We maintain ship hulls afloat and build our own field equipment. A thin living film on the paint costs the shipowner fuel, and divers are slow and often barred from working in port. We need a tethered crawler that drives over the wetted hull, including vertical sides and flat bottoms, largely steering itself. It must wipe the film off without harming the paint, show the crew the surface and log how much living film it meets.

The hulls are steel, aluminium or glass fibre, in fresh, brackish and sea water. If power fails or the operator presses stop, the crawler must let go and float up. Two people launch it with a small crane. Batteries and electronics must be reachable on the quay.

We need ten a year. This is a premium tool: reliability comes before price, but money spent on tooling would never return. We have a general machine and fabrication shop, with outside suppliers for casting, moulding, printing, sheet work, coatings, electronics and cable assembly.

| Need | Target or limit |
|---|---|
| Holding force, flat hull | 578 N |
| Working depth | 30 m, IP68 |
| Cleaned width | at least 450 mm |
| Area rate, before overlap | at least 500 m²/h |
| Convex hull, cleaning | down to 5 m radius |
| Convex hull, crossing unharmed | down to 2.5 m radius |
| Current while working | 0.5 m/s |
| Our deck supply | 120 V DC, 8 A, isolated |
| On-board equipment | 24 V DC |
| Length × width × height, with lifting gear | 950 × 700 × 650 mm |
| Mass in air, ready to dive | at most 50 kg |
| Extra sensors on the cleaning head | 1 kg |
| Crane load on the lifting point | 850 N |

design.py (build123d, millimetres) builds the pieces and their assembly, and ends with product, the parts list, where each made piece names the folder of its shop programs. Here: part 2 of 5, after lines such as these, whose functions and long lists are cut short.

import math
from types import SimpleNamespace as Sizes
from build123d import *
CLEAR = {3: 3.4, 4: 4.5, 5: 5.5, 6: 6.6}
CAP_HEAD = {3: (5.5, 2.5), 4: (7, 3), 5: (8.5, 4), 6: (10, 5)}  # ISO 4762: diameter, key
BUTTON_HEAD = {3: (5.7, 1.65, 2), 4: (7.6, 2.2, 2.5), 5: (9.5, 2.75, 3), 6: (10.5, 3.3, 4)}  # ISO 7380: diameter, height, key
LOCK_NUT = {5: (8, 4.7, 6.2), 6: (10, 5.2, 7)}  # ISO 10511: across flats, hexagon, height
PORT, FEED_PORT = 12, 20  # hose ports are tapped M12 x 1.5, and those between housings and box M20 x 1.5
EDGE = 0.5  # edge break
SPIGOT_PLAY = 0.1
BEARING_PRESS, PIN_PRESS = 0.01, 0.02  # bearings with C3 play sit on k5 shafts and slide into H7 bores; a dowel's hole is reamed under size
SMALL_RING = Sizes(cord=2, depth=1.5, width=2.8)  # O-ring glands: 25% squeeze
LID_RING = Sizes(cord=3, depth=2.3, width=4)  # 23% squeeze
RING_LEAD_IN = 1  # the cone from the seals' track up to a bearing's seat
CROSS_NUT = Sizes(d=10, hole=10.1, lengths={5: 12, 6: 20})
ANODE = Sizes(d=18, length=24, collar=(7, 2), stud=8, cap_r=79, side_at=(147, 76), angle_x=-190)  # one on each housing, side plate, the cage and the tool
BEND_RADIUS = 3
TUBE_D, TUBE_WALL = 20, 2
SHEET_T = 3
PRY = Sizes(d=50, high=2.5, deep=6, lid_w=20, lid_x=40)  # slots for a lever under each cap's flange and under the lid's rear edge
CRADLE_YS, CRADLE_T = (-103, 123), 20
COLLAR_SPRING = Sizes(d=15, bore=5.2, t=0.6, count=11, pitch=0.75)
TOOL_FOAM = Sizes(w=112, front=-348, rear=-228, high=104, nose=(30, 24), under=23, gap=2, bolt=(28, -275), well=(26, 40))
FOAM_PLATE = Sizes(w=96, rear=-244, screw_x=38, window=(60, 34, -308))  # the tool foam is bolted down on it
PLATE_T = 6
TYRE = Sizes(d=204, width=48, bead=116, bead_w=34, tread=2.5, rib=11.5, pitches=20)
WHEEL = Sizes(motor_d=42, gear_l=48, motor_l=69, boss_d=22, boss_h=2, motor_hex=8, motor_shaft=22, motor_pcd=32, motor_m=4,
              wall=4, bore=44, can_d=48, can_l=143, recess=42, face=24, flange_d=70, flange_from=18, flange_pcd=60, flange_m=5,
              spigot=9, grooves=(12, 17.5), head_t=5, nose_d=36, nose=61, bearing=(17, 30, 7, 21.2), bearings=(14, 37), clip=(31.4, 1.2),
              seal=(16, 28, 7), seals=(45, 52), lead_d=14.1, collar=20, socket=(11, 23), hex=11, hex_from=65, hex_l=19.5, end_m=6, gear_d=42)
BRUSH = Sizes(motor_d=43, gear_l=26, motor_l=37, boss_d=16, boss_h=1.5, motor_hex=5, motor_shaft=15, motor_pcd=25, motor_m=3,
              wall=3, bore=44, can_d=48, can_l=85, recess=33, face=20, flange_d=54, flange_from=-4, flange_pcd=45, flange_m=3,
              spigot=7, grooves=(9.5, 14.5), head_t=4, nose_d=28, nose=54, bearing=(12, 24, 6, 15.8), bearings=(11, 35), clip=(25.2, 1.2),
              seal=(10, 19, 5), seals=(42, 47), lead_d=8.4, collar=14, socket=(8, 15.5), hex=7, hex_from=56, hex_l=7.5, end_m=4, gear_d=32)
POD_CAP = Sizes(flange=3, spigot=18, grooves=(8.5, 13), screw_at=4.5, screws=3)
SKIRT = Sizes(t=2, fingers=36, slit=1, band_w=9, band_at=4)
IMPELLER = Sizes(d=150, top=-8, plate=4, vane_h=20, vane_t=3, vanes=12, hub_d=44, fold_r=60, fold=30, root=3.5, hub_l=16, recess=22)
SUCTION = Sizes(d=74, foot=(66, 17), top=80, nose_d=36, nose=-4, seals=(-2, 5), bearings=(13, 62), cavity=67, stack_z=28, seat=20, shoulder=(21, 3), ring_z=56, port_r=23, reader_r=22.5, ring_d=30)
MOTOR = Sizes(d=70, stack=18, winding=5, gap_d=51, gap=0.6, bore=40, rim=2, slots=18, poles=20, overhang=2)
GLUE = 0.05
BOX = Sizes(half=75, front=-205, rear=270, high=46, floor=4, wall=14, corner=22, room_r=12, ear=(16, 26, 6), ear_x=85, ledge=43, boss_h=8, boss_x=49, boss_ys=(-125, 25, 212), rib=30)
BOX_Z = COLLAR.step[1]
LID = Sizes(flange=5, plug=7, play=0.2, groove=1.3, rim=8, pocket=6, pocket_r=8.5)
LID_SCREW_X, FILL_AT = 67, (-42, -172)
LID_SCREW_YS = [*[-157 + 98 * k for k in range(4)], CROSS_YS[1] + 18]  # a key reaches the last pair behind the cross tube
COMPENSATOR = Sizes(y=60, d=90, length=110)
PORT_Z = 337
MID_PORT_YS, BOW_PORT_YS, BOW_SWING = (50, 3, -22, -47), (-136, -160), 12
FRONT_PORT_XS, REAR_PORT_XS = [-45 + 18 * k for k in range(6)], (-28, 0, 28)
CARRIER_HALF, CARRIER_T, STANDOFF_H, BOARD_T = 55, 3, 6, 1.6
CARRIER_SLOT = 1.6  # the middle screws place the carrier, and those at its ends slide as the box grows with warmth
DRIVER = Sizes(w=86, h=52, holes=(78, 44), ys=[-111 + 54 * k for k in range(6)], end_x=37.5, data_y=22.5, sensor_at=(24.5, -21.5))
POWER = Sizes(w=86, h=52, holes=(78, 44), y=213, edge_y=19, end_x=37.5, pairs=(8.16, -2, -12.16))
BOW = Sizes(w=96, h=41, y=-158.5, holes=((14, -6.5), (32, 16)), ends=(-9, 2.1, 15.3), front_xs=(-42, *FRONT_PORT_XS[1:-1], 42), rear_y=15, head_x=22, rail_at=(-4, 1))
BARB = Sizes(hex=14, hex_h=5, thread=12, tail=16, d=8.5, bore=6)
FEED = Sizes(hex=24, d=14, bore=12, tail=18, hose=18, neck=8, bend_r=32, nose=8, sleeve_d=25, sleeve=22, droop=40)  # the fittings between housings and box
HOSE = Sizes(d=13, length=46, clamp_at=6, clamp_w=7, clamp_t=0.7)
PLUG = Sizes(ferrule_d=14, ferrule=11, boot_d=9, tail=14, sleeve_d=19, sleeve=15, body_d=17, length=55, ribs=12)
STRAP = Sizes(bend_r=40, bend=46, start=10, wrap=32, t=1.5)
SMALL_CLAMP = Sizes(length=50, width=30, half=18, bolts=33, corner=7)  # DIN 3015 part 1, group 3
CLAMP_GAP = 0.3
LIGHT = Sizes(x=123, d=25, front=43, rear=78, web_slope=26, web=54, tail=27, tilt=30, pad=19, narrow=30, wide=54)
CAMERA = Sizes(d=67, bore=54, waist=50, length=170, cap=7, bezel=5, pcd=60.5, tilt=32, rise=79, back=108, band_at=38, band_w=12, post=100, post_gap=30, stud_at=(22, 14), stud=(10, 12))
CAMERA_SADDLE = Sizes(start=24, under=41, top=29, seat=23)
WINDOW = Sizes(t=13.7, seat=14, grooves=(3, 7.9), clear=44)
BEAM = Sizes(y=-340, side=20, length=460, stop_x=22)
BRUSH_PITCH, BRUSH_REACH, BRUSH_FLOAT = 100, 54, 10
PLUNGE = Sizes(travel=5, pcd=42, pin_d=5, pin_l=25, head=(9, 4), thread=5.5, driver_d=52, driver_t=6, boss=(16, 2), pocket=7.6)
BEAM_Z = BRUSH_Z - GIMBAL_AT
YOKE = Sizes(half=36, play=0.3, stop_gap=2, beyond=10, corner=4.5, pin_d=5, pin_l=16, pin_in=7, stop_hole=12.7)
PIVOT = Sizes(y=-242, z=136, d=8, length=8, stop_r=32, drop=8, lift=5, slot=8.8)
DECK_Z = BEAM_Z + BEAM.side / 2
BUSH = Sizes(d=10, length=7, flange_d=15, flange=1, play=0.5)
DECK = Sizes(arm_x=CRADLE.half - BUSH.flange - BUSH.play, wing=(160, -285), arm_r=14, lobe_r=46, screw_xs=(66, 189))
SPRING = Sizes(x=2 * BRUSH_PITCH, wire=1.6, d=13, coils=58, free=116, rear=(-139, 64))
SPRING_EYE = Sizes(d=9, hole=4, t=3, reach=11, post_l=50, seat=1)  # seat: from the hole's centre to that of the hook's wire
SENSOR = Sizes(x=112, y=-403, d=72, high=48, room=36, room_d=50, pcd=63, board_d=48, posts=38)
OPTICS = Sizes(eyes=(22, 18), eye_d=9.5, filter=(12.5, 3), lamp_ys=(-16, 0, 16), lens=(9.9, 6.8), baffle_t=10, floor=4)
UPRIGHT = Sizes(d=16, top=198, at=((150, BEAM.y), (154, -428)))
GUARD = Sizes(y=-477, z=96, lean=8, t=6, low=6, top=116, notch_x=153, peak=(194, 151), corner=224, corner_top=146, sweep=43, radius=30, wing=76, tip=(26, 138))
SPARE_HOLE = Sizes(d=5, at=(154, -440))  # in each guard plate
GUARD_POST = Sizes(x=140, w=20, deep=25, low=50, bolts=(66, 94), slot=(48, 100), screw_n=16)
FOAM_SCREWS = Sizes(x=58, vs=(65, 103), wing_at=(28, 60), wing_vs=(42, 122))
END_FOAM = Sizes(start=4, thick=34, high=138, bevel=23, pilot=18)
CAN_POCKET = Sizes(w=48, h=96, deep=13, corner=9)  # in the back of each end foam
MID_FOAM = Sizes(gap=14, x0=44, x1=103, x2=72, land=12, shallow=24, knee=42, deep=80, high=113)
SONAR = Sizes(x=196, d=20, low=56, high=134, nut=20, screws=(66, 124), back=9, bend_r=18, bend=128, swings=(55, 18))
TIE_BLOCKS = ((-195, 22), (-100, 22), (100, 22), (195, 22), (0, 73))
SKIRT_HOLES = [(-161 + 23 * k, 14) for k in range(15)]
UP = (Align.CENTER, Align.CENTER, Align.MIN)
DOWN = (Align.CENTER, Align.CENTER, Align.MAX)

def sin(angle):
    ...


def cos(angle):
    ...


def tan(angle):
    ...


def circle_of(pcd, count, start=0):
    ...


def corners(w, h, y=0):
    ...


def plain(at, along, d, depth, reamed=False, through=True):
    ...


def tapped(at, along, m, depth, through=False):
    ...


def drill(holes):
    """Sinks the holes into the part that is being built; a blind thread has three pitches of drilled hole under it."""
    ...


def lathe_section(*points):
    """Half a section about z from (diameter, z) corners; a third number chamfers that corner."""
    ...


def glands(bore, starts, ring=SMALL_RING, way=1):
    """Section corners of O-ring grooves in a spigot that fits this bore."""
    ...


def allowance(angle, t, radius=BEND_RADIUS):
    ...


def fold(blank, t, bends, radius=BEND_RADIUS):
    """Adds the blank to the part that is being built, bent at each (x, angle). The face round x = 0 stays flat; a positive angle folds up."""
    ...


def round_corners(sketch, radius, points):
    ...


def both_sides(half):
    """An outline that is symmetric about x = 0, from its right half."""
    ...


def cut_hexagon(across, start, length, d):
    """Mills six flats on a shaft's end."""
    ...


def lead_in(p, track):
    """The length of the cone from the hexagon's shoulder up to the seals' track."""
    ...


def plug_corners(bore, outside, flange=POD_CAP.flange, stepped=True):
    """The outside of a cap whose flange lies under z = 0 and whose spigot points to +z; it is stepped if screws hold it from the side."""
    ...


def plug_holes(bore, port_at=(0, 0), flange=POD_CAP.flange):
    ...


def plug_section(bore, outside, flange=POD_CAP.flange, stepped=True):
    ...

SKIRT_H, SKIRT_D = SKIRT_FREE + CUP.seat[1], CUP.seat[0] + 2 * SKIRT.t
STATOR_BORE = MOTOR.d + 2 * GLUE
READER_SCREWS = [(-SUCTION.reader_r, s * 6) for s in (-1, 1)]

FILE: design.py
SUCTION_LID_HOLES = [*plug_holes(STATOR_BORE, (SUCTION.port_r, 0)), *[tapped((x, y, POD_CAP.spigot), (0, 0, -1), 3, 8) for x, y in READER_SCREWS]]


def suction_lid_section():
    (_, bearing, width, ring), top = WHEEL.bearing, POD_CAP.spigot
    seat = top - width - 0.2
    return lathe_section(*plug_corners(STATOR_BORE, SUCTION.d), (bearing, top, EDGE), (bearing, seat), (ring + 5, seat), (ring + 5, seat - 2), (0, seat - 2))


def make_suction_lid():
    with BuildPart() as lid:
        revolve(suction_lid_section(), Axis.Z)
        drill(SUCTION_LID_HOLES)
    return lid.part


SPINDLE_END = IMPELLER.top - IMPELLER.hub_l + 0.5
SPINDLE_HOLE = [tapped((0, 0, SPINDLE_END), (0, 0, 1), WHEEL.end_m, 2 * WHEEL.end_m + 1)]
HUB_Z = SUCTION.bearings[0] + WHEEL.bearing[2] + SUCTION.shoulder[1]
PRESS = 0.04


def spindle_section(stock=0):
    s, d, width, track, lead = SUCTION, WHEEL.bearing[0] + BEARING_PRESS, WHEEL.bearing[2], WHEEL.seal[0] + stock, WHEEL.lead_d
    seat_end, step = s.stack_z + MOTOR.stack + MOTOR.overhang, s.bearings[0]
    return lathe_section((0, SPINDLE_END), (lead, SPINDLE_END, lead / 10), (lead, IMPELLER.top), (track, IMPELLER.top + lead_in(WHEEL, track)), (track, step - RING_LEAD_IN), (d, step),
                         (d, s.bearings[0] + width), (s.shoulder[0], s.bearings[0] + width), (s.shoulder[0], HUB_Z), (s.seat + PRESS, HUB_Z),
                         (s.seat + PRESS, seat_end), (s.seat - 1, seat_end + 2), (s.seat - 1, s.bearings[1]), (d, s.bearings[1]), (d, s.bearings[1] + width, EDGE), (0, s.bearings[1] + width))


def make_suction_shaft():
    with BuildPart() as shaft:
        revolve(spindle_section(), Axis.Z)
        cut_hexagon(WHEEL.hex, SPINDLE_END, IMPELLER.top - SPINDLE_END, SUCTION.seat)
        drill(SPINDLE_HOLE)
    return shaft.part


def rotor_hub_section():
    s, d = SUCTION, MOTOR.bore - GLUE
    start, end = s.stack_z - MOTOR.overhang, s.stack_z + MOTOR.stack + MOTOR.overhang
    return lathe_section((s.seat, HUB_Z, 0.2), (MOTOR.bore + 4, HUB_Z, EDGE), (MOTOR.bore + 4, start), (d, start), (d, end, EDGE), (s.seat, end, 0.2))


def make_rotor_hub():
    with BuildPart() as hub:
        revolve(rotor_hub_section(), Axis.Z)
    return hub.part


# ================================================================ junction box: its underside is at z = 0
BOX_MID, BOX_L = (BOX.front + BOX.rear) / 2, BOX.rear - BOX.front
BOSSES = [(s * BOX.boss_x, y) for s in (-1, 1) for y in BOX.boss_ys]
LID_SCREWS = [(s * LID_SCREW_X, y) for s in (-1, 1) for y in LID_SCREW_YS]
EARS = [(s * BOX.ear_x, y) for s in (-1, 1) for y in CRADLE_YS]
BOX_TOP_HOLES = [*[tapped((x, y, BOX.high), (0, 0, -1), 4, 10) for x, y in LID_SCREWS], *[plain((x, y, BOX.ear[2]), (0, 0, -1), CLEAR[5], BOX.ear[2]) for x, y in EARS]]
BOSS_HOLES = [tapped((x, y, BOX.floor + BOX.boss_h), (0, 0, -1), 3, 7.8) for x, y in BOSSES]
BOW_HOLES = both_sides(BOW.holes)
BOARD_SCREWS = [*[p for y in DRIVER.ys for p in corners(*DRIVER.holes, y)], *corners(*POWER.holes, POWER.y), *[(x, y + BOW.y) for x, y in BOW_HOLES]]
BOSS_HOLES += [plain((x, y, BOX.floor + BOX.boss_h), (0, 0, -1), 4, 4, through=False) for x, y in BOARD_SCREWS if abs(y - COMPENSATOR.y) < BOX.rib / 2]  # for the studs of two standoffs
COMPENSATOR_PORT = [tapped((0, COMPENSATOR.y, 0), (0, 0, 1), PORT, BOX.floor + BOX.boss_h, through=True)]
BOX_PORTS = [*[((s * BOX.half, y), (-s, 0)) for s in (-1, 1) for y in MID_PORT_YS + BOW_PORT_YS], *[((x, BOX.front), (0, 1)) for x in FRONT_PORT_XS], *[((x, BOX.rear), (0, -1)) for x in REAR_PORT_XS]]
BOX_PORT_HOLES = [tapped((*at, PORT_Z - BOX_Z), (*along, 0), FEED_PORT if at[0] and at[1] == BOX.rear else PORT, BOX.wall, through=True) for at, along in BOX_PORTS]


def box_outline(half=BOX.half, length=BOX_L, corner=BOX.corner):
    with BuildSketch() as outline, Locations((0, BOX_MID)):
        RectangleRounded(2 * half, length, corner)
    return outline.face()


def box_base():
    b = BOX
    with BuildSketch() as base:
        add(box_outline())
        with Locations(*[(0, y) for y in CRADLE_YS]):
            RectangleRounded(2 * (b.half + b.ear[0]), b.ear[1], 4)
        round_corners(base, 6.5, [(s * b.half, y + t * b.ear[1] / 2) for s in (-1, 1) for t in (-1, 1) for y in CRADLE_YS])
    return base.face()


def box_room(inset=0):
    """The room's outline, or one that lies so far inside it."""
    return box_outline(BOX.half - BOX.wall - inset, BOX_L - 2 * (BOX.wall + inset), BOX.room_r - inset)


def box_wells():
    """They leave a ledge on each side for the carrier, and a rib for the compensator's port."""
    ends = (BOX.front + BOX.wall + 4, COMPENSATOR.y - BOX.rib / 2), (COMPENSATOR.y + BOX.rib / 2, BOX.rear - BOX.wall - 4)
    with BuildSketch() as wells:
        for front, rear in ends:
            with Locations((0, (front + rear) / 2)):
                RectangleRounded(2 * BOX.ledge, rear - front, BOX.room_r)
    return wells.faces().sort_by(Axis.Y)


def lid_notches():
    with BuildSketch() as notches, Locations((-PRY.lid_x, BOX.rear), (PRY.lid_x, BOX.rear)):
        RectangleRounded(PRY.lid_w, 2 * PRY.deep, 4.5)
    return notches.faces().sort_by(Axis.X)


BOX_LEAD_IN = 0.8


def make_junction_box():
    b, ledge = BOX, BOX.floor + BOX.boss_h
    with BuildPart() as box:
        extrude(box_outline(), b.high)
        extrude(box_base(), b.ear[2])
        extrude(Pos(0, 0, ledge) * box_room(), b.high, mode=Mode.SUBTRACT)
        chamfer(box.faces().sort_by(Axis.Z)[-1].inner_wires()[0].edges(), BOX_LEAD_IN)
        extrude([Pos(0, 0, b.floor) * well for well in box_wells()], b.boss_h, mode=Mode.SUBTRACT)
        extrude([Pos(0, 0, b.high) * notch for notch in lid_notches()], -PRY.high, mode=Mode.SUBTRACT)
        drill(BOX_TOP_HOLES + BOSS_HOLES + COMPENSATOR_PORT + BOX_PORT_HOLES)
    return box.part


LID_HOLES = [*[plain((x, y, 0), (0, 0, 1), CLEAR[4], LID.flange) for x, y in LID_SCREWS], tapped((*FILL_AT, LID.flange), (0, 0, -1), PORT, LID.flange + LID.plug - LID.pocket, through=True)]


def lid_pocket():
    """It leaves 22 mm over the boards, whose terminals and fuses stand 18 high"""
    return box_outline(BOX.half - BOX.wall - LID.rim, BOX_L - 2 * (BOX.wall + LID.rim), LID.pocket_r)


def make_box_lid():
    """The flange lies on z = 0. The O-ring sits round the plug and seals against the box's walls, so the ends need no screws."""
    with BuildPart() as lid:
        extrude(box_outline(), LID.flange)
        extrude(box_room(LID.play), -LID.plug)
        extrude(Pos(0, 0, -LID.groove) * (box_room() - box_room(LID_RING.depth)), -LID_RING.width, mode=Mode.SUBTRACT)
        extrude(Pos(0, 0, -LID.plug) * lid_pocket(), LID.pocket, mode=Mode.SUBTRACT)
        drill(LID_HOLES)
    return lid.part


CARRIER_HOLES = [tapped((x, y, CARRIER_T), (0, 0, -1), 3, CARRIER_T, through=True) for x, y in BOARD_SCREWS]


def carrier_blank():
    with BuildSketch() as blank:
        with Locations((0, BOX_MID)):
            RectangleRounded(2 * CARRIER_HALF, BOX_L - 2 * (BOX.wall + 4), 8)
        with Locations(*BOSSES[1::3]):
            Circle(CLEAR[3] / 2, mode=Mode.SUBTRACT)
        with Locations(*BOSSES[::3], *BOSSES[2::3]):
            SlotCenterToCenter(CARRIER_SLOT, CLEAR[3], rotation=90, mode=Mode.SUBTRACT)
        with Locations(*[(0, y) for y in [*DRIVER.ys, POWER.y]]):
            RectangleRounded(66, 42, 8, mode=Mode.SUBTRACT)  # oil passes under the boards
    return blank.face()


def make_board_carrier():
    with BuildPart() as carrier:
        extrude(carrier_blank(), CARRIER_T, dir=(0, 0, 1))
        drill(CARRIER_HOLES)
    return carrier.part


def bare_board(size, holes):
    with BuildPart() as board:
        with BuildSketch():
            Rectangle(size.w, size.h)
            with Locations(*holes):
                Circle(1.6, mode=Mode.SUBTRACT)
        extrude(amount=BOARD_T)
    return board.part


def make_driver_board():
    return bare_board(DRIVER, corners(*DRIVER.holes))


def make_power_board():
    return bare_board(POWER, corners(*POWER.holes))


def make_bow_board():
    return bare_board(BOW, BOW_HOLES)


# ================================================================ grooming tool
BRUSH_XS = [k * BRUSH_PITCH for k in range(-2, 3)]
BRUSH_SIDES = [-1 if k % 2 == 0 else 1 for k in range(5)]  # ahead of the beam or behind it
DECK_SCREWS = [(s * x, BEAM.y) for s in (-1, 1) for x in DECK.screw_xs]
BEAM_HOLES = [
    *[tapped((x, s * BEAM.side / 2, 0), (0, -s, 0), 6, BEAM.side, through=True) for x, s in zip(BRUSH_XS, BRUSH_SIDES)],
    *[plain((x + s * BEAM.stop_x, s * BEAM.side / 2, 0), (0, -s, 0), YOKE.pin_d - PIN_PRESS, YOKE.pin_l - YOKE.pin_in + 2.5, reamed=True, through=False) for x, s in zip(BRUSH_XS, BRUSH_SIDES)],
    *[tapped((x, 0, BEAM.side / 2), (0, 0, -1), 5, 11) for x, _ in DECK_SCREWS],
    *[plain((s * UPRIGHT.at[0][0], 0, BEAM.side / 2), (0, 0, -1), CLEAR[6], BEAM.side) for s in (-1, 1)],
    *[tapped((s * FOAM_PLATE.screw_x, 0, -BEAM.side / 2), (0, 0, 1), 5, 11) for s in (-1, 1)],
    tapped((BEAM.length / 2, 0, 0), (-1, 0, 0), 4, ANODE.stud + 1)]


def make_tool_beam():
    with BuildPart() as beam:
        Box(BEAM.length, BEAM.side, BEAM.side)
        drill(BEAM_HOLES)
    return beam.part


YOKE_BACK = BRUSH_REACH - BEAM.side / 2  # from the brush's axis to the beam
YOKE_FACE = BRUSH.flange_d / 2 + YOKE.stop_gap
YOKE_HOLES = [plain((0, YOKE_BACK, 0), (0, -1, 0), PIVOT.d + 0.1, YOKE_BACK - YOKE_FACE, reamed=True),
              plain((0, YOKE_FACE, 0), (0, 1, 0), 14, YOKE_BACK - YOKE_FACE - PIVOT.length + 0.2, through=False),
              plain((-BEAM.stop_x, YOKE_BACK, 0), (0, -1, 0), YOKE.stop_hole, YOKE.pin_in + 1, through=False),
              *[plain((s * YOKE.half, 0, 0), (-s, 0, 0), YOKE.pin_d + 0.1, YOKE.half - BRUSH.flange_d / 2, reamed=True) for s in (-1, 1)]]


def arm_outline():
    inside = BRUSH.flange_d / 2 + YOKE.play
    half = [(inside, YOKE_FACE), (inside, -YOKE.beyond), (YOKE.half, -YOKE.beyond), (YOKE.half, YOKE_BACK)]
    with BuildSketch() as outline:
        Polygon(*both_sides(half), align=None)
        round_corners(outline, 12, both_sides(half[:1]))
        round_corners(outline, 3, both_sides(half[1:]))
    return outline.face()


def make_brush_arm():
    """A fork that rolls on the beam while the brush pitches between its tines"""
    with BuildPart() as arm:
        extrude(arm_outline(), BEAM.side / 2, both=True)
        drill(YOKE_HOLES)
    return arm.part


DECK_FLAT = DECK.arm_x - SHEET_T - BEND_RADIUS
DECK_BENDS = [(s * (DECK_FLAT + allowance(90, SHEET_T) / 2), 90) for s in (-1, 1)]
DECK_HOLES = [plain((s * DECK.arm_x, PIVOT.y, PIVOT.z - DECK_Z), (-s, 0, 0), BUSH.d, SHEET_T, reamed=True) for s in (-1, 1)]
STOP_PLAY = math.degrees((PIVOT.slot - PIVOT.d) / 2 / PIVOT.stop_r)  # the pin runs on so far past the centre of each end
SENSOR_SCREWS = circle_of(SENSOR.pcd, 3, 90)


def deck_blank():
    """The deck lies on the beam, and an arm is folded up at each end."""
    height = lambda z: DECK_FLAT + allowance(90, SHEET_T) + z - DECK_Z - SHEET_T - BEND_RADIUS
    fore, aft, root, r = BEAM.y - BEAM.side / 2, BEAM.y + BEAM.side / 2, height(DECK_Z + 12), DECK.arm_r
    arm = [(height(PIVOT.z + r), PIVOT.y - r), (height(PIVOT.z + r), PIVOT.y + r), (root, PIVOT.y + r)]
    half = [(SENSOR.x - DECK.lobe_r, fore), (SENSOR.x - DECK.lobe_r, SENSOR.y), (SENSOR.x + DECK.lobe_r, SENSOR.y), (SENSOR.x + DECK.lobe_r, fore),
            (root, fore), *arm, (root, DECK.wing[1]), (DECK.wing[0] + 20, DECK.wing[1]), (DECK.wing[0] - 12, aft)]
    with BuildSketch() as blank:
        Polygon(*both_sides(half), align=None)
        round_corners(blank, r - 2, both_sides(arm))
        round_corners(blank, 4, both_sides([half[0], half[3], half[-1]]))
        for s in (-1, 1):
            with Locations((s * SENSOR.x, SENSOR.y)):
                Circle(DECK.lobe_r)
            with Locations((s * UPRIGHT.at[1][0], UPRIGHT.at[1][1])):
                Circle(UPRIGHT.d / 2 + 2)
            with Locations((s * SENSOR.x, SENSOR.y)):
                Circle(WINDOW.clear / 2, mode=Mode.SUBTRACT)
                with Locations(*SENSOR_SCREWS):
                    Circle(CLEAR[4] / 2, mode=Mode.SUBTRACT)
            with BuildLine(mode=Mode.PRIVATE) as swing:
                CenterArc((s * height(PIVOT.z), PIVOT.y), PIVOT.stop_r, 90 + s * (90 - PIVOT.lift + STOP_PLAY), s * (PIVOT.lift + PIVOT.drop - 2 * STOP_PLAY))
            SlotArc(swing.edge(), PIVOT.slot, mode=Mode.SUBTRACT)  # ends the tool's float
        with Locations(*DECK_SCREWS):
            Circle(CLEAR[5] / 2, mode=Mode.SUBTRACT)
        with Locations(*both_sides(UPRIGHT.at)):
            Circle(3.1, mode=Mode.SUBTRACT)
    return blank.face()


def make_tool_deck():
    with BuildPart() as deck:
        fold(deck_blank(), SHEET_T, DECK_BENDS)
        drill(DECK_HOLES)
    return deck.part


SPRING_FRONT = Vector(0, BEAM.y + BEAM.side / 2 + SPRING_EYE.reach + SPRING_EYE.seat, BEAM_Z)
SPRING_SPAN = Vector(0, *SPRING.rear) - SPRING_FRONT
SPRING_L = round(SPRING_SPAN.length, 1)


def make_tool_spring():
    with BuildPart() as spring:
        Cylinder(SPRING.d / 2, SPRING_L, align=UP)
        Cylinder(SPRING.d / 2 - SPRING.wire, SPRING_L, align=UP, mode=Mode.SUBTRACT)
    return spring.part


TOOL_FOAM_BOLTS, FOAM_PLATE_SCREWS = both_sides([TOOL_FOAM.bolt]), both_sides([(FOAM_PLATE.screw_x, BEAM.y)])
TOOL_FOAM_WELLS = [plain((x, y, TOOL_FOAM.high), (0, 0, -1), *TOOL_FOAM.well, through=False) for x, y in TOOL_FOAM_BOLTS]
TOOL_FOAM_HOLES = [plain((x, y, -TOOL_FOAM.under), (0, 0, 1), CLEAR[6], TOOL_FOAM.under + TOOL_FOAM.high - TOOL_FOAM.well[1]) for x, y in TOOL_FOAM_BOLTS]


def foam_plate_blank():
    p, front = FOAM_PLATE, BEAM.y - BEAM.side / 2 + 1
    with BuildSketch() as blank:
        with Locations((0, (front + p.rear) / 2)):
            RectangleRounded(p.w, p.rear - front, 6)
        with Locations((0, p.window[2])):
            RectangleRounded(*p.window[:2], 10, mode=Mode.SUBTRACT)
        with Locations(*TOOL_FOAM_BOLTS, *FOAM_PLATE_SCREWS):
            Circle(CLEAR[5] / 2, mode=Mode.SUBTRACT)
    return blank.face()


def make_foam_plate():
    with BuildPart() as plate:
        extrude(foam_plate_blank(), SHEET_T, dir=(0, 0, 1))
    return plate.part


def tool_foam_section():
    """It sits on its plate behind the beam, and reaches forward over the deck; the middle brush's hose passes over its nose."""
    f, step = TOOL_FOAM, BEAM.y + BEAM.side / 2 + TOOL_FOAM.gap
    return [(f.front, 0), (step, 0), (step, -f.under), (f.rear, -f.under), (f.rear, f.high), (f.front + f.nose[0], f.high), (f.front, f.high - f.nose[1])]


def make_tool_foam():
    with BuildPart() as foam:
        with BuildSketch(Plane.YZ):
            Polygon(*tool_foam_section(), align=None)
        extrude(amount=TOOL_FOAM.w / 2, both=True)
        drill(TOOL_FOAM_WELLS + TOOL_FOAM_HOLES)
    return foam.part


UPRIGHT_L = UPRIGHT.top - DECK_Z - SHEET_T
UPRIGHT_HOLES = [tapped((0, 0, 0), (0, 0, 1), 6, 15), tapped((0, 0, UPRIGHT_L), (0, 0, -1), 6, 15)]


def upright_section():
    return lathe_section((0, 0), (UPRIGHT.d, 0, EDGE), (UPRIGHT.d, UPRIGHT_L, EDGE), (0, UPRIGHT_L))


def make_upright():
    with BuildPart() as upright:
        revolve(upright_section(), Axis.Z)
        drill(UPRIGHT_HOLES)
    return upright.part


# The guard's frame: x across, y up its leaning inner face, z out of its front.
GUARD_PLANE = Plane((0, GUARD.y, GUARD.z), x_dir=(1, 0, 0), z_dir=(0, -cos(GUARD.lean), sin(GUARD.lean)))
POST_TOP = (UPRIGHT.top - GUARD.z) / cos(GUARD.lean)  # up the guard, at its inner face
POST_SCREW = Vector(0, POST_TOP + GUARD_POST.screw_n * tan(GUARD.lean), -GUARD_POST.screw_n)
POST_AT = (GUARD_POST.x, GUARD_PLANE.from_local_coords(POST_SCREW).Y)
POST_HOLES = [tapped(POST_SCREW, (0, -cos(GUARD.lean), -sin(GUARD.lean)), 6, 14), *[tapped((0, v, 0), (0, 0, -1), 5, 10.3) for v in GUARD_POST.bolts]]


def make_guard_post():
    p = GUARD_POST
    with BuildPart() as post:
        with BuildSketch(Plane.YZ):
            Polygon((p.low, 0), (p.low, -p.deep), (POST_TOP + p.deep * tan(GUARD.lean), -p.deep), (POST_TOP, 0), align=None)
        extrude(amount=p.w / 2, both=True)
        drill(POST_HOLES)
    return post.part


def guard_plate_blank():
    """The right one; turned over, it serves on the left."""
    (x, y), (rear, front) = POST_AT, UPRIGHT.at
    with BuildSketch() as blank:
        Polygon((x + 4, y - 16), (front[0] + 20, y + 2), (front[0] + 20, front[1] + 14), (rear[0] + 10, front[1] + 30), (rear[0] + 10, rear[1] + 11), (rear[0] - 10, rear[1] + 11),
                (rear[0] - 10, front[1] + 40), (x - 46, front[1] + 14), align=None)
        fillet(blank.vertices(), 6)
        with Locations(POST_AT, rear, front):
            Circle(CLEAR[6] / 2, mode=Mode.SUBTRACT)
        with Locations(SPARE_HOLE.at):
            Circle(SPARE_HOLE.d / 2, mode=Mode.SUBTRACT)
    return blank.face()


def make_guard_plate():
    with BuildPart() as plate:
        extrude(guard_plate_blank(), PLATE_T, dir=(0, 0, 1))
    return plate.part


GUARD_BEND = allowance(GUARD.sweep, GUARD.t, GUARD.radius)
GUARD_FLAT = GUARD.corner - GUARD.radius * tan(GUARD.sweep / 2)
GUARD_BENDS = [(s * (GUARD_FLAT + GUARD_BEND / 2), -GUARD.sweep) for s in (-1, 1)]
WING_START = GUARD_FLAT + GUARD_BEND
WING_SCREWS = [(u, v) for u in FOAM_SCREWS.wing_at for v in FOAM_SCREWS.wing_vs]
MID_SCREWS = [(FOAM_SCREWS.x, v) for v in FOAM_SCREWS.vs]


def guard_blank():
    g, tip = GUARD, WING_START + GUARD.wing
    half = [(WING_START + 2, g.low), (tip, g.tip[0]), (tip, g.tip[1]), (WING_START + 2, g.corner_top), (GUARD_FLAT - 2, g.corner_top), g.peak, (g.notch_x, g.top)]
    with BuildSketch() as blank:
        Polygon(*both_sides(half), align=None)
        round_corners(blank, 10, both_sides([half[1], half[2], half[5], half[6]]))
        with Locations(*[(s * GUARD_POST.x, sum(GUARD_POST.slot) / 2) for s in (-1, 1)]):
            SlotCenterToCenter(GUARD_POST.slot[1] - GUARD_POST.slot[0], CLEAR[5], rotation=90, mode=Mode.SUBTRACT)  # sets the guard's height
        with Locations(*both_sides([*MID_SCREWS, *[(WING_START + u, v) for u, v in WING_SCREWS], *[(SONAR.x, v) for v in SONAR.screws]]), *TIE_BLOCKS, *SKIRT_HOLES):
            Circle(CLEAR[4] / 2, mode=Mode.SUBTRACT)
    return blank.face()


def make_guard():
    with BuildPart() as guard:
        fold(guard_blank(), GUARD.t, GUARD_BENDS, GUARD.radius)
    return guard.part


# The foam blocks stand along z about their middle, and lie against the guard at y = 0.
END_FOAM_MID, MID_FOAM_MID = sum(FOAM_SCREWS.wing_vs) / 2, sum(FOAM_SCREWS.vs) / 2
END_FOAM_HOLES = [plain((u, 0, v - END_FOAM_MID), (0, 1, 0), 3, END_FOAM.pilot, through=False) for u, v in WING_SCREWS]
MID_FOAM_HOLES = [plain((x, 0, v - MID_FOAM_MID), (0, 1, 0), 3, 20, through=False) for x, v in MID_SCREWS]


END_FOAM_SECTION = [(END_FOAM.start, 0), (GUARD.wing - 4, 0), (GUARD.wing - 4, END_FOAM.thick), (END_FOAM.start + END_FOAM.bevel, END_FOAM.thick), (END_FOAM.start, END_FOAM.thick - END_FOAM.bevel)]


def middle_foam_outline():
    """It is cut back where the middle brush swings."""
    f = MID_FOAM
    with BuildSketch() as outline:
        Polygon((f.gap, 0), (f.x1, 0), (f.x1, f.land), (f.x2, f.deep), (f.x0, f.deep), (f.x0, f.knee), (f.gap, f.shallow), align=None)
        round_corners(outline, 10, [(f.x0, f.knee)])
    return outline.face()


def can_pocket():
    """The outer brush's can swings into it when it rolls outward and pitches forward at once."""
    with BuildSketch(Plane.XZ.offset(-END_FOAM.thick)) as pocket:
        RectangleRounded(CAN_POCKET.w, CAN_POCKET.h, CAN_POCKET.corner, align=(Align.MIN, Align.CENTER))
    return pocket.sketch.face()


def make_end_foam():
    with BuildPart() as foam:
        with BuildSketch():
            Polygon(*END_FOAM_SECTION, align=None)
        extrude(amount=END_FOAM.high - END_FOAM_MID, both=True)
        extrude(can_pocket(), CAN_POCKET.deep, dir=(0, -1, 0), mode=Mode.SUBTRACT)
        drill(END_FOAM_HOLES)
    return foam.part


def make_middle_foam():
    with BuildPart() as foam:
        extrude(middle_foam_outline(), MID_FOAM.high - MID_FOAM_MID, both=True)
        drill(MID_FOAM_HOLES)
    return foam.part


SENSOR_POSTS = [(s * SENSOR.posts / 2, 0) for s in (-1, 1)]
SENSOR_HOLES = [*[tapped((x, y, 0), (0, 0, 1), 4, 11) for x, y in SENSOR_SCREWS], *[tapped((x, y, SENSOR.room), (0, 0, 1), 3, 7) for x, y in SENSOR_POSTS],
                tapped((0, 0, SENSOR.high), (0, 0, -1), PORT, SENSOR.high - SENSOR.room, through=True)]


def fluorometer_section():
    s = SENSOR
    return lathe_section((CAMERA.bore, 0, 0.8), (s.d, 0, EDGE), (s.d, s.high, 4), (0, s.high), (0, s.room), (s.room_d, s.room), (s.room_d, WINDOW.seat), (CAMERA.bore, WINDOW.seat))


def make_fluorometer_case():
    with BuildPart() as case:
        revolve(fluorometer_section(), Axis.Z)
        drill(SENSOR_HOLES)
    return case.part


def make_fluorometer_board():
    with BuildPart() as board:
        with BuildSketch():
            Circle(SENSOR.board_d / 2)
            with Locations(*SENSOR_POSTS):
                Circle(1.6, mode=Mode.SUBTRACT)
        extrude(amount=BOARD_T)
    return board.part


EYES, LAMPS = corners(*OPTICS.eyes), [(0, y) for y in OPTICS.lamp_ys]
BAFFLE_HOLES = [plain((x, y, OPTICS.baffle_t), (0, 0, -1), d, depth, through=depth == OPTICS.baffle_t) for spots, d, depth in (
    (EYES, OPTICS.eye_d, OPTICS.baffle_t), (EYES, OPTICS.filter[0] + 2 * GLUE, OPTICS.filter[1]), (LAMPS, OPTICS.lens[0] + 2 * GLUE, OPTICS.baffle_t),
    (SENSOR_POSTS, CLEAR[3], OPTICS.baffle_t), (SENSOR_POSTS, 6.5, OPTICS.baffle_t - OPTICS.floor)) for x, y in spots]


def make_fluorometer_baffle():
    with BuildPart() as baffle:
        Cylinder(SENSOR.board_d / 2, OPTICS.baffle_t, align=UP)
        drill(BAFFLE_HOLES)
    return baffle.part


def window_section():
    d = CAMERA.bore - SPIGOT_PLAY
    return lathe_section((0, 0), (d, 0, 0.8), *glands(CAMERA.bore, WINDOW.grooves), (d, WINDOW.t, 0.8), (0, WINDOW.t))


def make_window():
    """A clear plug for the camera and the fluorometer heads"""
    with BuildPart() as window:
        revolve(window_section(), Axis.Z)
    return window.part


# ================================================================ camera and lights; the camera looks along z from its rear cap's seat
CAMERA_SCREWS = circle_of(CAMERA.pcd, 4)

CAMERA_HOLES = [tapped((x, y, z), (0, 0, way), 3, 10) for z, way in ((0, 1), (CAMERA.length, -1)) for x, y in CAMERA_SCREWS]


def camera_section():
    c, seat = CAMERA, CAMERA.length - WINDOW.seat
    return lathe_section((c.bore, 0, 0.8), (c.d, 0, EDGE), (c.d, c.length, EDGE), (c.bore, c.length, 0.8), (c.bore, seat), (c.waist, seat), (c.waist, seat - 6), (c.bore, seat - 6))


def make_camera_body():
    with BuildPart() as body:
        revolve(camera_section(), Axis.Z)
        drill(CAMERA_HOLES)
    return body.part


CAMERA_POSTS = [(s * CAMERA.post_gap / 2, 0) for s in (-1, 1)]
CAMERA_STUDS = [tapped((x, y, -CAMERA.cap), (0, 0, 1), 4, 7) for x, y in both_sides([CAMERA.stud_at])]
CAMERA_CAP_HOLES = [plug_holes(CAMERA.bore, flange=CAMERA.cap)[0], *[plain((x, y, -CAMERA.cap), (0, 0, 1), CLEAR[3], CAMERA.cap) for x, y in CAMERA_SCREWS],
                    *[tapped((x, y, POD_CAP.spigot), (0, 0, -1), 3, 7) for x, y in CAMERA_POSTS], *CAMERA_STUDS]


def make_camera_cap():
    with BuildPart() as cap:
        revolve(plug_section(CAMERA.bore, CAMERA.d, CAMERA.cap, stepped=False), Axis.Z)
        drill(CAMERA_CAP_HOLES)
    return cap.part


BEZEL_HOLES = [plain((x, y, CAMERA.bezel), (0, 0, -1), CLEAR[3], CAMERA.bezel) for x, y in CAMERA_SCREWS]


def bezel_section():
    return lathe_section((WINDOW.clear, 0), (CAMERA.d, 0, EDGE), (CAMERA.d, CAMERA.bezel, EDGE), (WINDOW.clear, CAMERA.bezel, 3))


def make_camera_bezel():
    with BuildPart() as bezel:
        revolve(bezel_section(), Axis.Z)
        drill(BEZEL_HOLES)
    return bezel.part


CAMERA_TUBE = CAMERA.back - CAMERA.cap  # along the camera, to the cross tube under it
CAMERA_SADDLE_HOLES = [plain((0, y - CAMERA.rise, CAMERA_TUBE + s * SMALL_CLAMP.bolts / 2), (0, 1, 0), d, CAMERA.rise) for s in (-1, 1) for y, d in ((0, CLEAR[6]), (CAMERA_SADDLE.seat, 11))]


def make_camera_saddle():
    """Its foot is the upper half of a tube clamp; the band goes round its tongue"""
    s, foot, half = CAMERA_SADDLE, CLAMP_GAP - CAMERA.rise, SMALL_CLAMP.length / 2
    knee = (-s.under, CAMERA_TUBE - half - 18)
    with BuildPart() as saddle:
        with BuildSketch(Plane.YZ) as side:
            Polygon((-s.top, s.start), (-s.top, CAMERA_TUBE + half), (foot, CAMERA_TUBE + half), (foot, CAMERA_TUBE - half), knee, (-s.under, s.start), align=None)
            round_corners(side, 10, [knee])
            with Locations((-CAMERA.rise, CAMERA_TUBE)):
                Circle(TUBE_D / 2, mode=Mode.SUBTRACT)
        extrude(amount=SMALL_CLAMP.width / 2, both=True)
        Cylinder(CAMERA.d / 2, CAMERA.length, align=UP, mode=Mode.SUBTRACT)
        drill(CAMERA_SADDLE_HOLES)
    return saddle.part


LIGHT_TURN = LIGHT.web_slope + LIGHT.tilt
LIGHT_BENDS = [(LIGHT.web + allowance(LIGHT_TURN, SHEET_T) / 2, -LIGHT_TURN)]


def light_bracket_blank():
    pad = LIGHT.web + allowance(LIGHT_TURN, SHEET_T) + LIGHT.pad
    end = pad + SMALL_CLAMP.width / 2 + 2
    half = [(-LIGHT.tail, LIGHT.narrow / 2), (LIGHT.web - 8, LIGHT.wide / 2), (end, LIGHT.wide / 2)]
    with BuildSketch() as blank:
        Polygon(*[(x, -y) for x, y in half], *reversed(half), align=None)
        round_corners(blank, 6, [(x, s * y) for x, y in (half[0], half[2]) for s in (-1, 1)])
        with Locations(*[p for s in (-1, 1) for p in ((s * SMALL_CLAMP.bolts / 2, 0), (pad, s * SMALL_CLAMP.bolts / 2))]):
            Circle(CLEAR[6] / 2, mode=Mode.SUBTRACT)
    return blank.face()


def make_light_bracket():
    with BuildPart() as bracket:
        fold(light_bracket_blank(), SHEET_T, LIGHT_BENDS)
    return bracket.part


def light_plate_blank():
    with BuildSketch() as blank:
        RectangleRounded(LIGHT.wide, SMALL_CLAMP.width + 4, SMALL_CLAMP.corner)
        with GridLocations(SMALL_CLAMP.bolts, 0, 2, 1):
            Circle(CLEAR[6] / 2, mode=Mode.SUBTRACT)
    return blank.face()


def make_light_plate():
    with BuildPart() as plate:
        extrude(light_plate_blank(), SHEET_T, dir=(0, 0, 1))
    return plate.part


# ================================================================ standard parts
def socket(key, z, depth):
    with BuildSketch(Plane.XY.offset(z), mode=Mode.PRIVATE) as hexagon:
        RegularPolygon(key / 2, 6, major_radius=False)
    extrude(hexagon.sketch, depth, dir=(0, 0, -1), mode=Mode.SUBTRACT)


def hexagon(across, z, height):
    with BuildSketch(Plane.XY.offset(z), mode=Mode.PRIVATE) as outline:
        RegularPolygon(across / 2, 6, major_radius=False)
    extrude(outline.sketch, height, dir=(0, 0, 1))


def turned(*points):
    with BuildPart() as part:
        revolve(lathe_section(*points), Axis.Z)
    return part.part


def make_ring(bore, d, length):
    return turned((bore, 0), (d, 0), (d, length), (bore, length))


def make_cap_screw(m, length):
    head, key = CAP_HEAD[m]
    with BuildPart() as screw:
        revolve(lathe_section((0, -length), (m, -length, m / 10), (m, 0), (head, 0), (head, m, m / 10), (0, m)), Axis.Z)
        socket(key, m, 0.55 * m)
    return screw.part


def make_button_screw(m, length):
    head, high, key = BUTTON_HEAD[m]
    with BuildPart() as screw:
        revolve(lathe_section((0, -length), (m, -length, m / 10), (m, 0), (head, 0), (head, 0.15 * high), (0.9 * head, 0.4 * high), (0.7 * head, 0.75 * high), (0.45 * head, high), (0, high)), Axis.Z)
        socket(key, high, 0.6 * high)
    return screw.part


def make_foam_screw(length):
    return turned((0, -length), (0.8, -length), (4.2, 3.4 - length), (4.2, 0), (8, 0), (8, 2), (5.2, 3.5), (0, 3.5))


def make_lock_nut(m):
    across, high, total = LOCK_NUT[m]
    with BuildPart() as nut:
        hexagon(across, 0, high)
        Cylinder(0.46 * across, total, align=UP)
        Cylinder(m / 2, total, align=UP, mode=Mode.SUBTRACT)
    return nut.part


COLLAR_SPRING_H = COLLAR_SPRING.count * COLLAR_SPRING.pitch


def make_spring_stack():
    s = COLLAR_SPRING
    gaps = [corner for k in range(1, s.count, 2) for corner in ((s.d, (k - 1) * s.pitch + s.t), (s.d - 6, k * s.pitch), (s.d, (k + 1) * s.pitch - s.t))]
    return turned((s.bore, 0), (s.d, 0), *gaps, (s.d, COLLAR_SPRING_H), (s.bore, COLLAR_SPRING_H))


def make_shoulder_screw():
    with BuildPart() as screw:
        revolve(lathe_section((0, -11), (6, -11, 0.6), (6, 0), (PIVOT.d - 0.02, 0), (PIVOT.d - 0.02, PIVOT.length), (13, PIVOT.length), (13, PIVOT.length + 5.5, EDGE), (0, PIVOT.length + 5.5)), Axis.Z)
        socket(4, PIVOT.length + 5.5, 3.3)
    return screw.part


def make_pivot_bush():
    bore, end = PIVOT.d + 0.04, BUSH.flange - BUSH.length
    return turned((bore, end), (BUSH.d, end, 0.4), (BUSH.d, 0), (BUSH.flange_d, 0), (BUSH.flange_d, BUSH.flange), (bore, BUSH.flange))


def make_disc_pin():
    p, (head_d, head_h) = PLUNGE, PLUNGE.head
    with BuildPart() as pin:
        add(turned((0, -p.thread), (4, -p.thread, 0.4), (4, 0), (p.pin_d - 0.02, 0), (p.pin_d - 0.02, p.pin_l), (head_d, p.pin_l), (head_d, p.pin_l + head_h, EDGE), (0, p.pin_l + head_h)))
        socket(2.5, p.pin_l + head_h, 2.5)
    return pin.part


def make_eye_screw(m, length):
    """A flat eye on a hexagon; the thread points to -z."""
    e = SPRING_EYE
    with BuildPart() as screw:
        add(turned((0, -length), (m, -length, m / 10), (m, 0), (0, 0)))
        hexagon(8, 0, 3)
        Box(e.d - 3, e.t, e.reach, align=UP)
        with Locations(Plane((0, 0, e.reach), z_dir=(0, 1, 0))):
            Cylinder(e.d / 2, e.t)
            Cylinder(e.hole / 2, e.t, mode=Mode.SUBTRACT)
    return screw.part


def cross_thread(m):
    return [tapped((-CROSS_NUT.d / 2, 0, 0), (1, 0, 0), m, CROSS_NUT.d, through=True)]


def make_cross_nut(m):
    half = CROSS_NUT.lengths[m] / 2
    with BuildPart() as nut:
        add(turned((0, -half), (CROSS_NUT.d, -half, EDGE), (CROSS_NUT.d, half, EDGE), (0, half)))
        drill(cross_thread(m))
        with Locations((0, 0, half)):
            Box(CROSS_NUT.d, 1.2, 1.5, align=DOWN, mode=Mode.SUBTRACT)
    return nut.part


def make_anode():
    a, (collar_d, collar_h) = ANODE, ANODE.collar
    with BuildPart() as anode:
        add(turned((0, -a.stud), (4, -a.stud, 0.4), (4, 0), (collar_d, 0), (collar_d, collar_h), (0, collar_h)))
        hexagon(a.d - 2, collar_h, a.length)
    return anode.part


def make_camera_stud():
    across, high = CAMERA.stud
    with BuildPart() as stud:
        add(turned((0, -6), (4, -6, 0.4), (4, 0), (0, 0)))
        hexagon(across, 0, high)
    return stud.part


def make_dowel():
    return turned((0, 0), (YOKE.pin_d, 0, EDGE), (YOKE.pin_d, YOKE.pin_l, EDGE), (0, YOKE.pin_l))


def make_pull_dowel():
    """A screw in its tapped end draws it out again."""
    with BuildPart() as dowel:
        add(make_dowel())
        with Locations((0, 0, YOKE.pin_l)):
            Cylinder(1.5, 6, align=DOWN, mode=Mode.SUBTRACT)
    return dowel.part


def make_standoff(length, stud=6):
    with BuildPart() as standoff:
        hexagon(5.5, 0, length)
        Cylinder(1.5, stud, align=DOWN)
        with Locations((0, 0, length)):
            Cylinder(1.5, 5, align=DOWN, mode=Mode.SUBTRACT)
    return standoff.part


def make_o_ring(bore, ring=SMALL_RING):
    with BuildPart() as o_ring:
        Torus(bore / 2 - ring.depth + ring.cord / 2, ring.cord / 2)
    return o_ring.part


def make_lid_ring():
    with BuildPart() as ring:
        path = box_room(LID_RING.depth - LID_RING.cord / 2).outer_wire()
        with BuildSketch(Plane(path @ 0, z_dir=path % 0)):
            Circle(LID_RING.cord / 2)
        sweep(path=path)
    return ring.part


def race(p, play=0):
    """Section corners between a bearing's rings."""
    _, _, width, d = p.bearing
    a, b, d = 0.35 * width - play / 2, 0.65 * width + play / 2, d + play
    return [(d, 0), (d, a), (d + 0.4 * width, a), (d + 0.4 * width, b), (d, b), (d, width)]


def make_inner_ring(p):
    bore, _, width, _ = p.bearing
    return turned((bore, 0), *race(p), (bore, width))


def make_outer_ring(p):
    _, d, width, _ = p.bearing
    return turned((d, 0, 0.3), (d, width, 0.3), *race(p, 0.1)[::-1])


def make_shaft_seal(p):
    """The open side, with the lip, is at +z."""
    d, outside, w = p.seal
    return turned((d + 3, 0), (outside, 0, 0.4), (outside, w, 0.4), (outside - 2.4, w), (outside - 2.4, 0.3 * w), (d + 4, 0.3 * w), (d + 4, 0.9 * w), (d + 2, 0.9 * w), (d, 0.7 * w), (d + 3, 0.3 * w))


def make_circlip(p):
    groove, t = p.clip
    with BuildPart() as clip:
        with BuildSketch():
            Circle(groove / 2)
            with Locations((0, -0.5)):
                Circle(groove / 2 - 2.2, mode=Mode.SUBTRACT)
            Rectangle(5.2, groove, align=(Align.CENTER, Align.MAX), mode=Mode.SUBTRACT)
        extrude(amount=t)
    return clip.part


def make_clamp_half(size, bore):
    """The split is at z = 0; the tube runs along y."""
    with BuildPart() as half:
        with BuildSketch(Plane.XY.offset(CLAMP_GAP)):
            RectangleRounded(size.length, size.width, size.corner)
            with GridLocations(size.bolts, 0, 2, 1):
                Circle(CLEAR[6] / 2, mode=Mode.SUBTRACT)
        extrude(amount=size.half - CLAMP_GAP)
        Cylinder(bore / 2, size.width, rotation=(90, 0, 0), mode=Mode.SUBTRACT)
    return half.part


SHACKLE_R, SHACKLE_HALF, SHACKLE_SEAT = 14, 17.8, 0.5  # the seat: from the bow's centre to that of the tube that it bears on


def make_shackle_bow(reach):
    """It goes round a tube that runs along y; the eyes are at z = reach."""
    r, wire = SHACKLE_R, 7
    with BuildPart() as bow:
        with BuildLine(Plane.XZ) as path:
            Line((-r, reach), (-r, 0))
            ThreePointArc((-r, 0), (0, -r), (r, 0))
            Line((r, 0), (r, reach))
        with BuildSketch(Plane((-r, 0, reach), z_dir=(0, 0, -1))):
            Circle(wire / 2)
        sweep(path=path.wire())
        with Locations(*[Plane((s * r, 0, reach), z_dir=(1, 0, 0)) for s in (-1, 1)]):
            Cylinder(8, wire + 0.6)
            Cylinder(3, wire + 0.6, mode=Mode.SUBTRACT)
    return bow.part


def make_shackle_pin():
    return turned((0, -2 * SHACKLE_HALF), (6, -2 * SHACKLE_HALF, EDGE), (6, 0), (11, 0), (11, 4, 1), (0, 4))


def make_tow_block():
    with BuildPart() as block:
        with Locations((0, 0, 8)):
            Box(2 * SHACKLE_R - 7.6, 22, 30)
        chamfer(block.edges(), 2)
        Cylinder(3.1, 2 * SHACKLE_R, rotation=(0, 90, 0), mode=Mode.SUBTRACT)
    return block.part


def make_tie_block():
    with BuildPart() as block:
        Box(15, 22, 9, align=UP)
        chamfer(block.edges().filter_by(Axis.X).group_by(Axis.Z)[-1], 2)
        with Locations((0, 0, 3)):
            Box(9, 22, 4, align=UP, mode=Mode.SUBTRACT)
            Box(9, 11, 6, align=UP, mode=Mode.SUBTRACT)
        Cylinder(CLEAR[4] / 2, 3, align=UP, mode=Mode.SUBTRACT)
    return block.part


def make_small_nut():
    with BuildPart() as nut:
        hexagon(7, 0, 3.2)
        Cylinder(3.2, 5, align=UP)
        Cylinder(2, 5, align=UP, mode=Mode.SUBTRACT)
    return nut.part


def make_plain_nut(m=3, across=5.5, high=2.4):
    with BuildPart() as nut:
        hexagon(across, 0, high)
        Cylinder(m / 2, high, align=UP, mode=Mode.SUBTRACT)
    return nut.part


def make_skirt_band():
    """A worm-drive band; its housing lies toward -y."""
    with BuildPart() as band:
        add(make_ring(SKIRT_D, SKIRT_D + 1.2, SKIRT.band_w))
        with Locations(Pos(0, -SKIRT_D / 2 - 4.2, SKIRT.band_w / 2) * Rot(0, 90, 0)):
            Box(SKIRT.band_w, 7.6, 14)
            Cylinder(3.2, 15, align=DOWN)
    return band.part


def make_cable_tie():
    with BuildPart() as tie:
        add(make_ring(TUBE_D, TUBE_D + 2.4, 4.8))
        with Locations((TUBE_D / 2 + 0.6, 0, 2.4)):
            Box(5, 7, 7, align=(Align.MIN, Align.CENTER, Align.CENTER))
    return tie.part


# ---------------------------------------------------------------- hoses and connectors
def make_hose_barb():
    b = BARB
    with BuildPart() as barb:
        hexagon(b.hex, 0, b.hex_h)
        add(turned((0, -b.thread), (PORT, -b.thread, 0.8), (PORT, 0), (b.d, 0), (b.d, b.hex_h + b.tail, 0.8), (0, b.hex_h + b.tail)))
        with Locations((0, 0, -b.thread)):
            Cylinder(b.bore / 2, 4 * b.tail, align=UP, mode=Mode.SUBTRACT)
    return barb.part


def make_bulkhead_socket(m, across, nose):
    """The plug's sleeve screws on its nose."""
    top = BARB.hex_h + nose
    with BuildPart() as bulkhead:
        hexagon(across, 0, BARB.hex_h)
        add(turned((0, -BARB.thread), (m, -BARB.thread, 0.8), (m, top, EDGE), (0, top)))
    return bulkhead.part


def make_hose_plug(m, nose, d, length, tail_d, bore, tail):
    with BuildPart() as plug:
        add(turned((m, 0), (d, 0, EDGE), (d, length, 1), (tail_d, length), (tail_d, length + tail, EDGE), (bore, length + tail), (bore, length), (0, length), (0, nose), (m, nose)))
        with PolarLocations(d / 2, PLUG.ribs):
            Box(1.2, 1.5, length - 2, align=UP, mode=Mode.SUBTRACT)
    return plug.part


FEED_BEND_END = Pos(FEED.bend_r, 0, FEED.neck + FEED.bend_r) * Rot(0, 90, 0)


def make_swept_elbow():
    """The tail points along +x."""
    f = FEED
    with BuildPart() as elbow:
        hexagon(f.hex, 0, BARB.hex_h)
        add(turned((0, -BARB.thread), (FEED_PORT, -BARB.thread, 0.8), (FEED_PORT, 0), (f.hose, 0), (f.hose, f.neck), (0, f.neck)))
        Cylinder(f.bore / 2, 4 * BARB.thread, mode=Mode.SUBTRACT)
        with BuildSketch(Plane.XY.offset(f.neck), mode=Mode.PRIVATE) as wall:
            Circle(f.hose / 2)
            Circle(f.bore / 2, mode=Mode.SUBTRACT)
        revolve(wall.sketch, Axis((f.bend_r, 0, f.neck), (0, 1, 0)), 90)
        add(FEED_BEND_END * make_ring(f.bore, f.d, f.tail))
    return elbow.part


ELBOW_Z, ELBOW_BEND, ELBOW_REACH = 11, 12, 23


def make_hose_elbow():
    """The tail points along +x."""
    b = BARB
    with BuildPart() as elbow:
        hexagon(b.hex, 0, 5)
        add(turned((0, -b.thread), (PORT, -b.thread, 0.8), (PORT, 0), (13, 0), (13, ELBOW_Z + 7, 1.5), (0, ELBOW_Z + 7)))
        with Locations(Plane((0, 0, ELBOW_Z), z_dir=(1, 0, 0))):
            Cylinder(b.d / 2, ELBOW_REACH, align=UP)
            Cylinder(b.bore / 2, ELBOW_REACH, align=UP, mode=Mode.SUBTRACT)
        with Locations((0, 0, ELBOW_Z + 4)):
            Cylinder(b.bore / 2 + 0.5, 3 * ELBOW_Z, align=DOWN, mode=Mode.SUBTRACT)
        with BuildSketch(Plane.XY.offset(ELBOW_Z - ELBOW_BEND)):
            Circle(2.2)
        revolve(axis=Axis((ELBOW_BEND, 0, ELBOW_Z - ELBOW_BEND), (0, 1, 0)), revolution_arc=90, mode=Mode.SUBTRACT)  # the wires' way round the corner
    return elbow.part


def make_port_plug():
    with BuildPart() as plug:
        add(turned((0, -BARB.thread), (PORT, -BARB.thread, 0.8), (PORT, 0), (16, 0), (16, 3.5, 0.8), (0, 3.5)))
        socket(6, 3.5, 5)
    return plug.part


def make_port_nut():
    with BuildPart() as nut:
        hexagon(18, 0, 6)
        Cylinder(PORT / 2, 6, align=UP, mode=Mode.SUBTRACT)
    return nut.part


def make_port_unit(d, length):
    """A round unit with a hexagon and a stud for one of the ports."""
    with BuildPart() as unit:
        hexagon(17, 0, 6)
        add(turned((0, -BARB.thread), (PORT, -BARB.thread, 0.8), (PORT, 6), (d, 6), (d, length, 1.5), (0, length)))
    return unit.part


def make_compensator():
    """A spring presses on a rolling diaphragm in its can; the sea comes in at its lower end, and the relief valve on its side lets oil out when it is full."""
    with BuildPart() as compensator:
        add(make_port_unit(COMPENSATOR.d, COMPENSATOR.length))
        with Locations((0, 0, -BARB.thread)):
            Cylinder(BARB.bore / 2, 2 * BARB.thread, align=UP, mode=Mode.SUBTRACT)
        with Locations(Plane((COMPENSATOR.d / 2 - 2, 0, 24), z_dir=(1, 0, 0))):
            Cylinder(8, 14, align=UP)
        with Locations((0, 0, COMPENSATOR.length)):
            Cylinder(5, 10, align=DOWN, mode=Mode.SUBTRACT)
    return compensator.part


def make_isolator():
    with BuildPart() as switch:
        add(turned((0, -16), (PORT, -16, 0.8), (PORT, 0), (18, 0), (18, 6), (22, 6), (22, 18, 2), (0, 18)))
        with Locations((0, 0, 18)):
            Box(20, 5, 6, align=UP)
    return switch.part


def make_hose(length):
    return make_ring(BARB.d, HOSE.d, length)


HOSE_BOW = (HOSE.length - BARB.tail - PLUG.tail) / math.radians(BOW_SWING)  # the radius between its two tails
BENT_HOSE_END = Pos(HOSE_BOW, 0, BARB.tail) * Rot(0, BOW_SWING, 0) * Pos(-HOSE_BOW, 0, PLUG.tail)


def make_bent_hose():
    with BuildPart() as hose:
        with BuildSketch(mode=Mode.PRIVATE) as wall:
            Circle(HOSE.d / 2)
            Circle(BARB.d / 2, mode=Mode.SUBTRACT)
        extrude(wall.sketch, BARB.tail)
        revolve(Pos(0, 0, BARB.tail) * wall.sketch, Axis((HOSE_BOW, 0, BARB.tail), (0, 1, 0)), BOW_SWING)
        extrude(BENT_HOSE_END * wall.sketch, -PLUG.tail)
    return hose.part


def make_ear_clamp():
    with BuildPart() as clamp:
        add(make_ring(HOSE.d, HOSE.d + 2 * HOSE.clamp_t, HOSE.clamp_w))
        with Locations((0, HOSE.d / 2 + 0.3, 0)):
            Box(5, 2.5, HOSE.clamp_w, align=(Align.CENTER, Align.MIN, Align.MIN))
    return clamp.part


def make_ferrule():
    """The hose butts on z = 0; the tail points to -z."""
    p = PLUG
    return turned((BARB.bore, -p.tail), (BARB.d, -p.tail, EDGE), (BARB.d, 0), (p.ferrule_d, 0, 0.8), (p.ferrule_d, p.ferrule), (BARB.bore, p.ferrule))


def make_connector_boot():
    """The black cable is moulded into it; the connector's body butts on the end at z = PLUG.ferrule."""
    p = PLUG
    return turned((BARB.bore + 0.5, 0), (p.boot_d, 0, EDGE), (p.ferrule_d, p.ferrule), (BARB.bore + 0.5, p.ferrule))


def make_connector_body():
    p = PLUG
    with BuildPart() as body:
        add(turned((0, 0), (p.sleeve_d, 0, 1), (p.sleeve_d, p.sleeve, EDGE), (p.body_d, p.sleeve), (p.body_d, p.length - 14), (p.body_d - 1, p.length - 13), (p.body_d - 1, p.length, 1), (0, p.length)))
        with PolarLocations(p.sleeve_d / 2, p.ribs):
            Box(1.6, 1.8, p.sleeve, align=UP, mode=Mode.SUBTRACT)
    return body.part


STRAP_SPAN = MID_PORT_YS[1] - MID_PORT_YS[3]


STRAP_AXIS = Axis((0, STRAP.bend_r, PLUG.tail), (-1, 0, 0))  # the hoses go over the flank, toward +y
STRAPPED_END = Pos(STRAP_AXIS.position) * Rot(-STRAP.bend, 0, 0) * Pos(0, -STRAP.bend_r, 0)


def make_strapped_hose():
    with BuildPart() as hose:
        with BuildSketch(mode=Mode.PRIVATE) as wall:
            Circle(HOSE.d / 2)
            Circle(BARB.d / 2, mode=Mode.SUBTRACT)
        extrude(wall.sketch, PLUG.tail)
        revolve(Pos(0, 0, PLUG.tail) * wall.sketch, STRAP_AXIS, STRAP.bend)
    return hose.part


def make_strap():
    with BuildPart() as strap:
        with BuildSketch(Plane.XY.offset(PLUG.tail), mode=Mode.PRIVATE) as loop:
            SlotCenterToCenter(STRAP_SPAN, HOSE.d + 2 * STRAP.t)
            SlotCenterToCenter(STRAP_SPAN, HOSE.d, mode=Mode.SUBTRACT)
        revolve(loop.sketch.rotate(STRAP_AXIS, STRAP.start), STRAP_AXIS, STRAP.wrap)
    return strap.part


TETHER_D, TETHER_PLUG_L, SPIRAL_L, GRIP_L = 10, 305, 46, 130
TETHER_SLEEVE = Sizes(d=24, start=88, flutes=20)


def make_tether_connector():
    s = TETHER_SLEEVE
    with BuildPart() as connector:
        add(turned((0, -14), (13, -14, 1), (13, 0), (18, 0, 1), (18, 20), (22, 22), (22, 62), (18, 64), (18, s.start - 4), (s.d, s.start), (s.d, TETHER_PLUG_L, 1.5), (0, TETHER_PLUG_L)))
        with Locations((0, 0, s.start)), PolarLocations(s.d / 2, s.flutes):
            Box(1, 1.2, TETHER_PLUG_L - s.start, align=UP, mode=Mode.SUBTRACT)
        turns = [corner for z in range(4, SPIRAL_L - 2, 5) for corner in ((17 - z / 14, TETHER_PLUG_L + z), (12, TETHER_PLUG_L + z), (12, TETHER_PLUG_L + z + 2), (17 - z / 14, TETHER_PLUG_L + z + 2))]
        add(turned((0, TETHER_PLUG_L), (17, TETHER_PLUG_L), *turns, (13.5, TETHER_PLUG_L + SPIRAL_L), (0, TETHER_PLUG_L + SPIRAL_L)))
    return connector.part


# ---------------------------------------------------------------- tyres
def make_tyre():
    """A foam-filled 8 x 2 tyre: zigzag blocks between two rows of shoulder lugs."""
    t, turn = TYRE, 360 / TYRE.pitches
    half, step, floor = t.width / 2, math.pi * t.d / t.pitches, t.d - 2 * t.tread
    wall = [(t.bead, t.bead_w / 2), (t.bead + 16, t.bead_w / 2), (t.bead + 28, half - 3.5), (t.bead + 44, half - 1.2), (t.d - 32, half - 1.5), (t.d - 20, half - 3.5), (floor - 5, half - 9), (floor, t.rib)]
    lugs = [([(t.d - 38, half - 4), (t.d - 28, half), (t.d - 18, half - 0.5), (t.d - 6, half - 7), (t.d - 22, half - 7)], 0, 0.6),
            ([(t.d - 22, half - 7), (t.d - 6, half - 7), (t.d - 1, t.rib + 1), (t.d - 22, t.rib + 1)], 0.2, 0.65)]
    with BuildPart(mode=Mode.PRIVATE) as pitch:
        with BuildSketch(Plane.YZ.offset(t.d / 2 - 10)):
            for s in (-1, 1):
                Polygon(*[(s * step / 4 + u * step, s * v) for u, v in ((-0.36, 6), (0, 10.5), (0.36, 6), (0.22, 0.5), (0, -3), (-0.22, 0.5))][::-s], align=None)
        extrude(amount=12, dir=(1, 0, 0))
        Cylinder(t.d / 2, t.width, rotation=(0, 0, 180), mode=Mode.INTERSECT)
        for s in (-1, 1):
            for section, start, length in lugs:
                revolve(Rot(0, 0, turn * (s * start + s / 4 - length / 2)) * lathe_section(*[(d, s * z) for d, z in section]), Axis.Z, turn * length)
    with BuildPart() as tyre:
        revolve(lathe_section(*wall, *[(d, -z) for d, z in reversed(wall)]), Axis.Z)
        with PolarLocations(0, t.pitches):
            add(pitch.part)
    return tyre.part


# ---------------------------------------------------------------- motors
def motor_screws(p):
    return [tapped((x, y, 0), (0, 0, -1), p.motor_m, 8, through=True) for x, y in circle_of(p.motor_pcd, 4, 45)]


def make_gearhead(p):
    with BuildPart() as gearhead:
        add(turned((0, -p.gear_l), (p.gear_d, -p.gear_l), (p.gear_d, 0, EDGE), (p.boss_d, 0), (p.boss_d, p.boss_h, 0.3), (1.2 * p.motor_hex + 0.1, p.boss_h), (1.2 * p.motor_hex + 0.1, -10), (0, -10)))
        drill(motor_screws(p))
    return gearhead.part


def make_gear_motor(p):
    """The motor, with its sensors and their socket under the narrow end cover."""
    end, d = -p.gear_l - p.motor_l, p.motor_d - 0.4
    return turned((0, end), (d - 6, end, 1), (d - 6, end + 10), (d, end + 10, EDGE), (d, -p.gear_l, EDGE), (0, -p.gear_l))


def make_gearhead_shaft(p):
    with BuildPart() as shaft:
        add(turned((0, -9.8), (1.2 * p.motor_hex, -9.8), (1.2 * p.motor_hex, p.boss_h + 2), (0, p.boss_h + 2)))
        hexagon(p.motor_hex, p.boss_h + 2, p.motor_shaft - p.boss_h - 2)
    return shaft.part
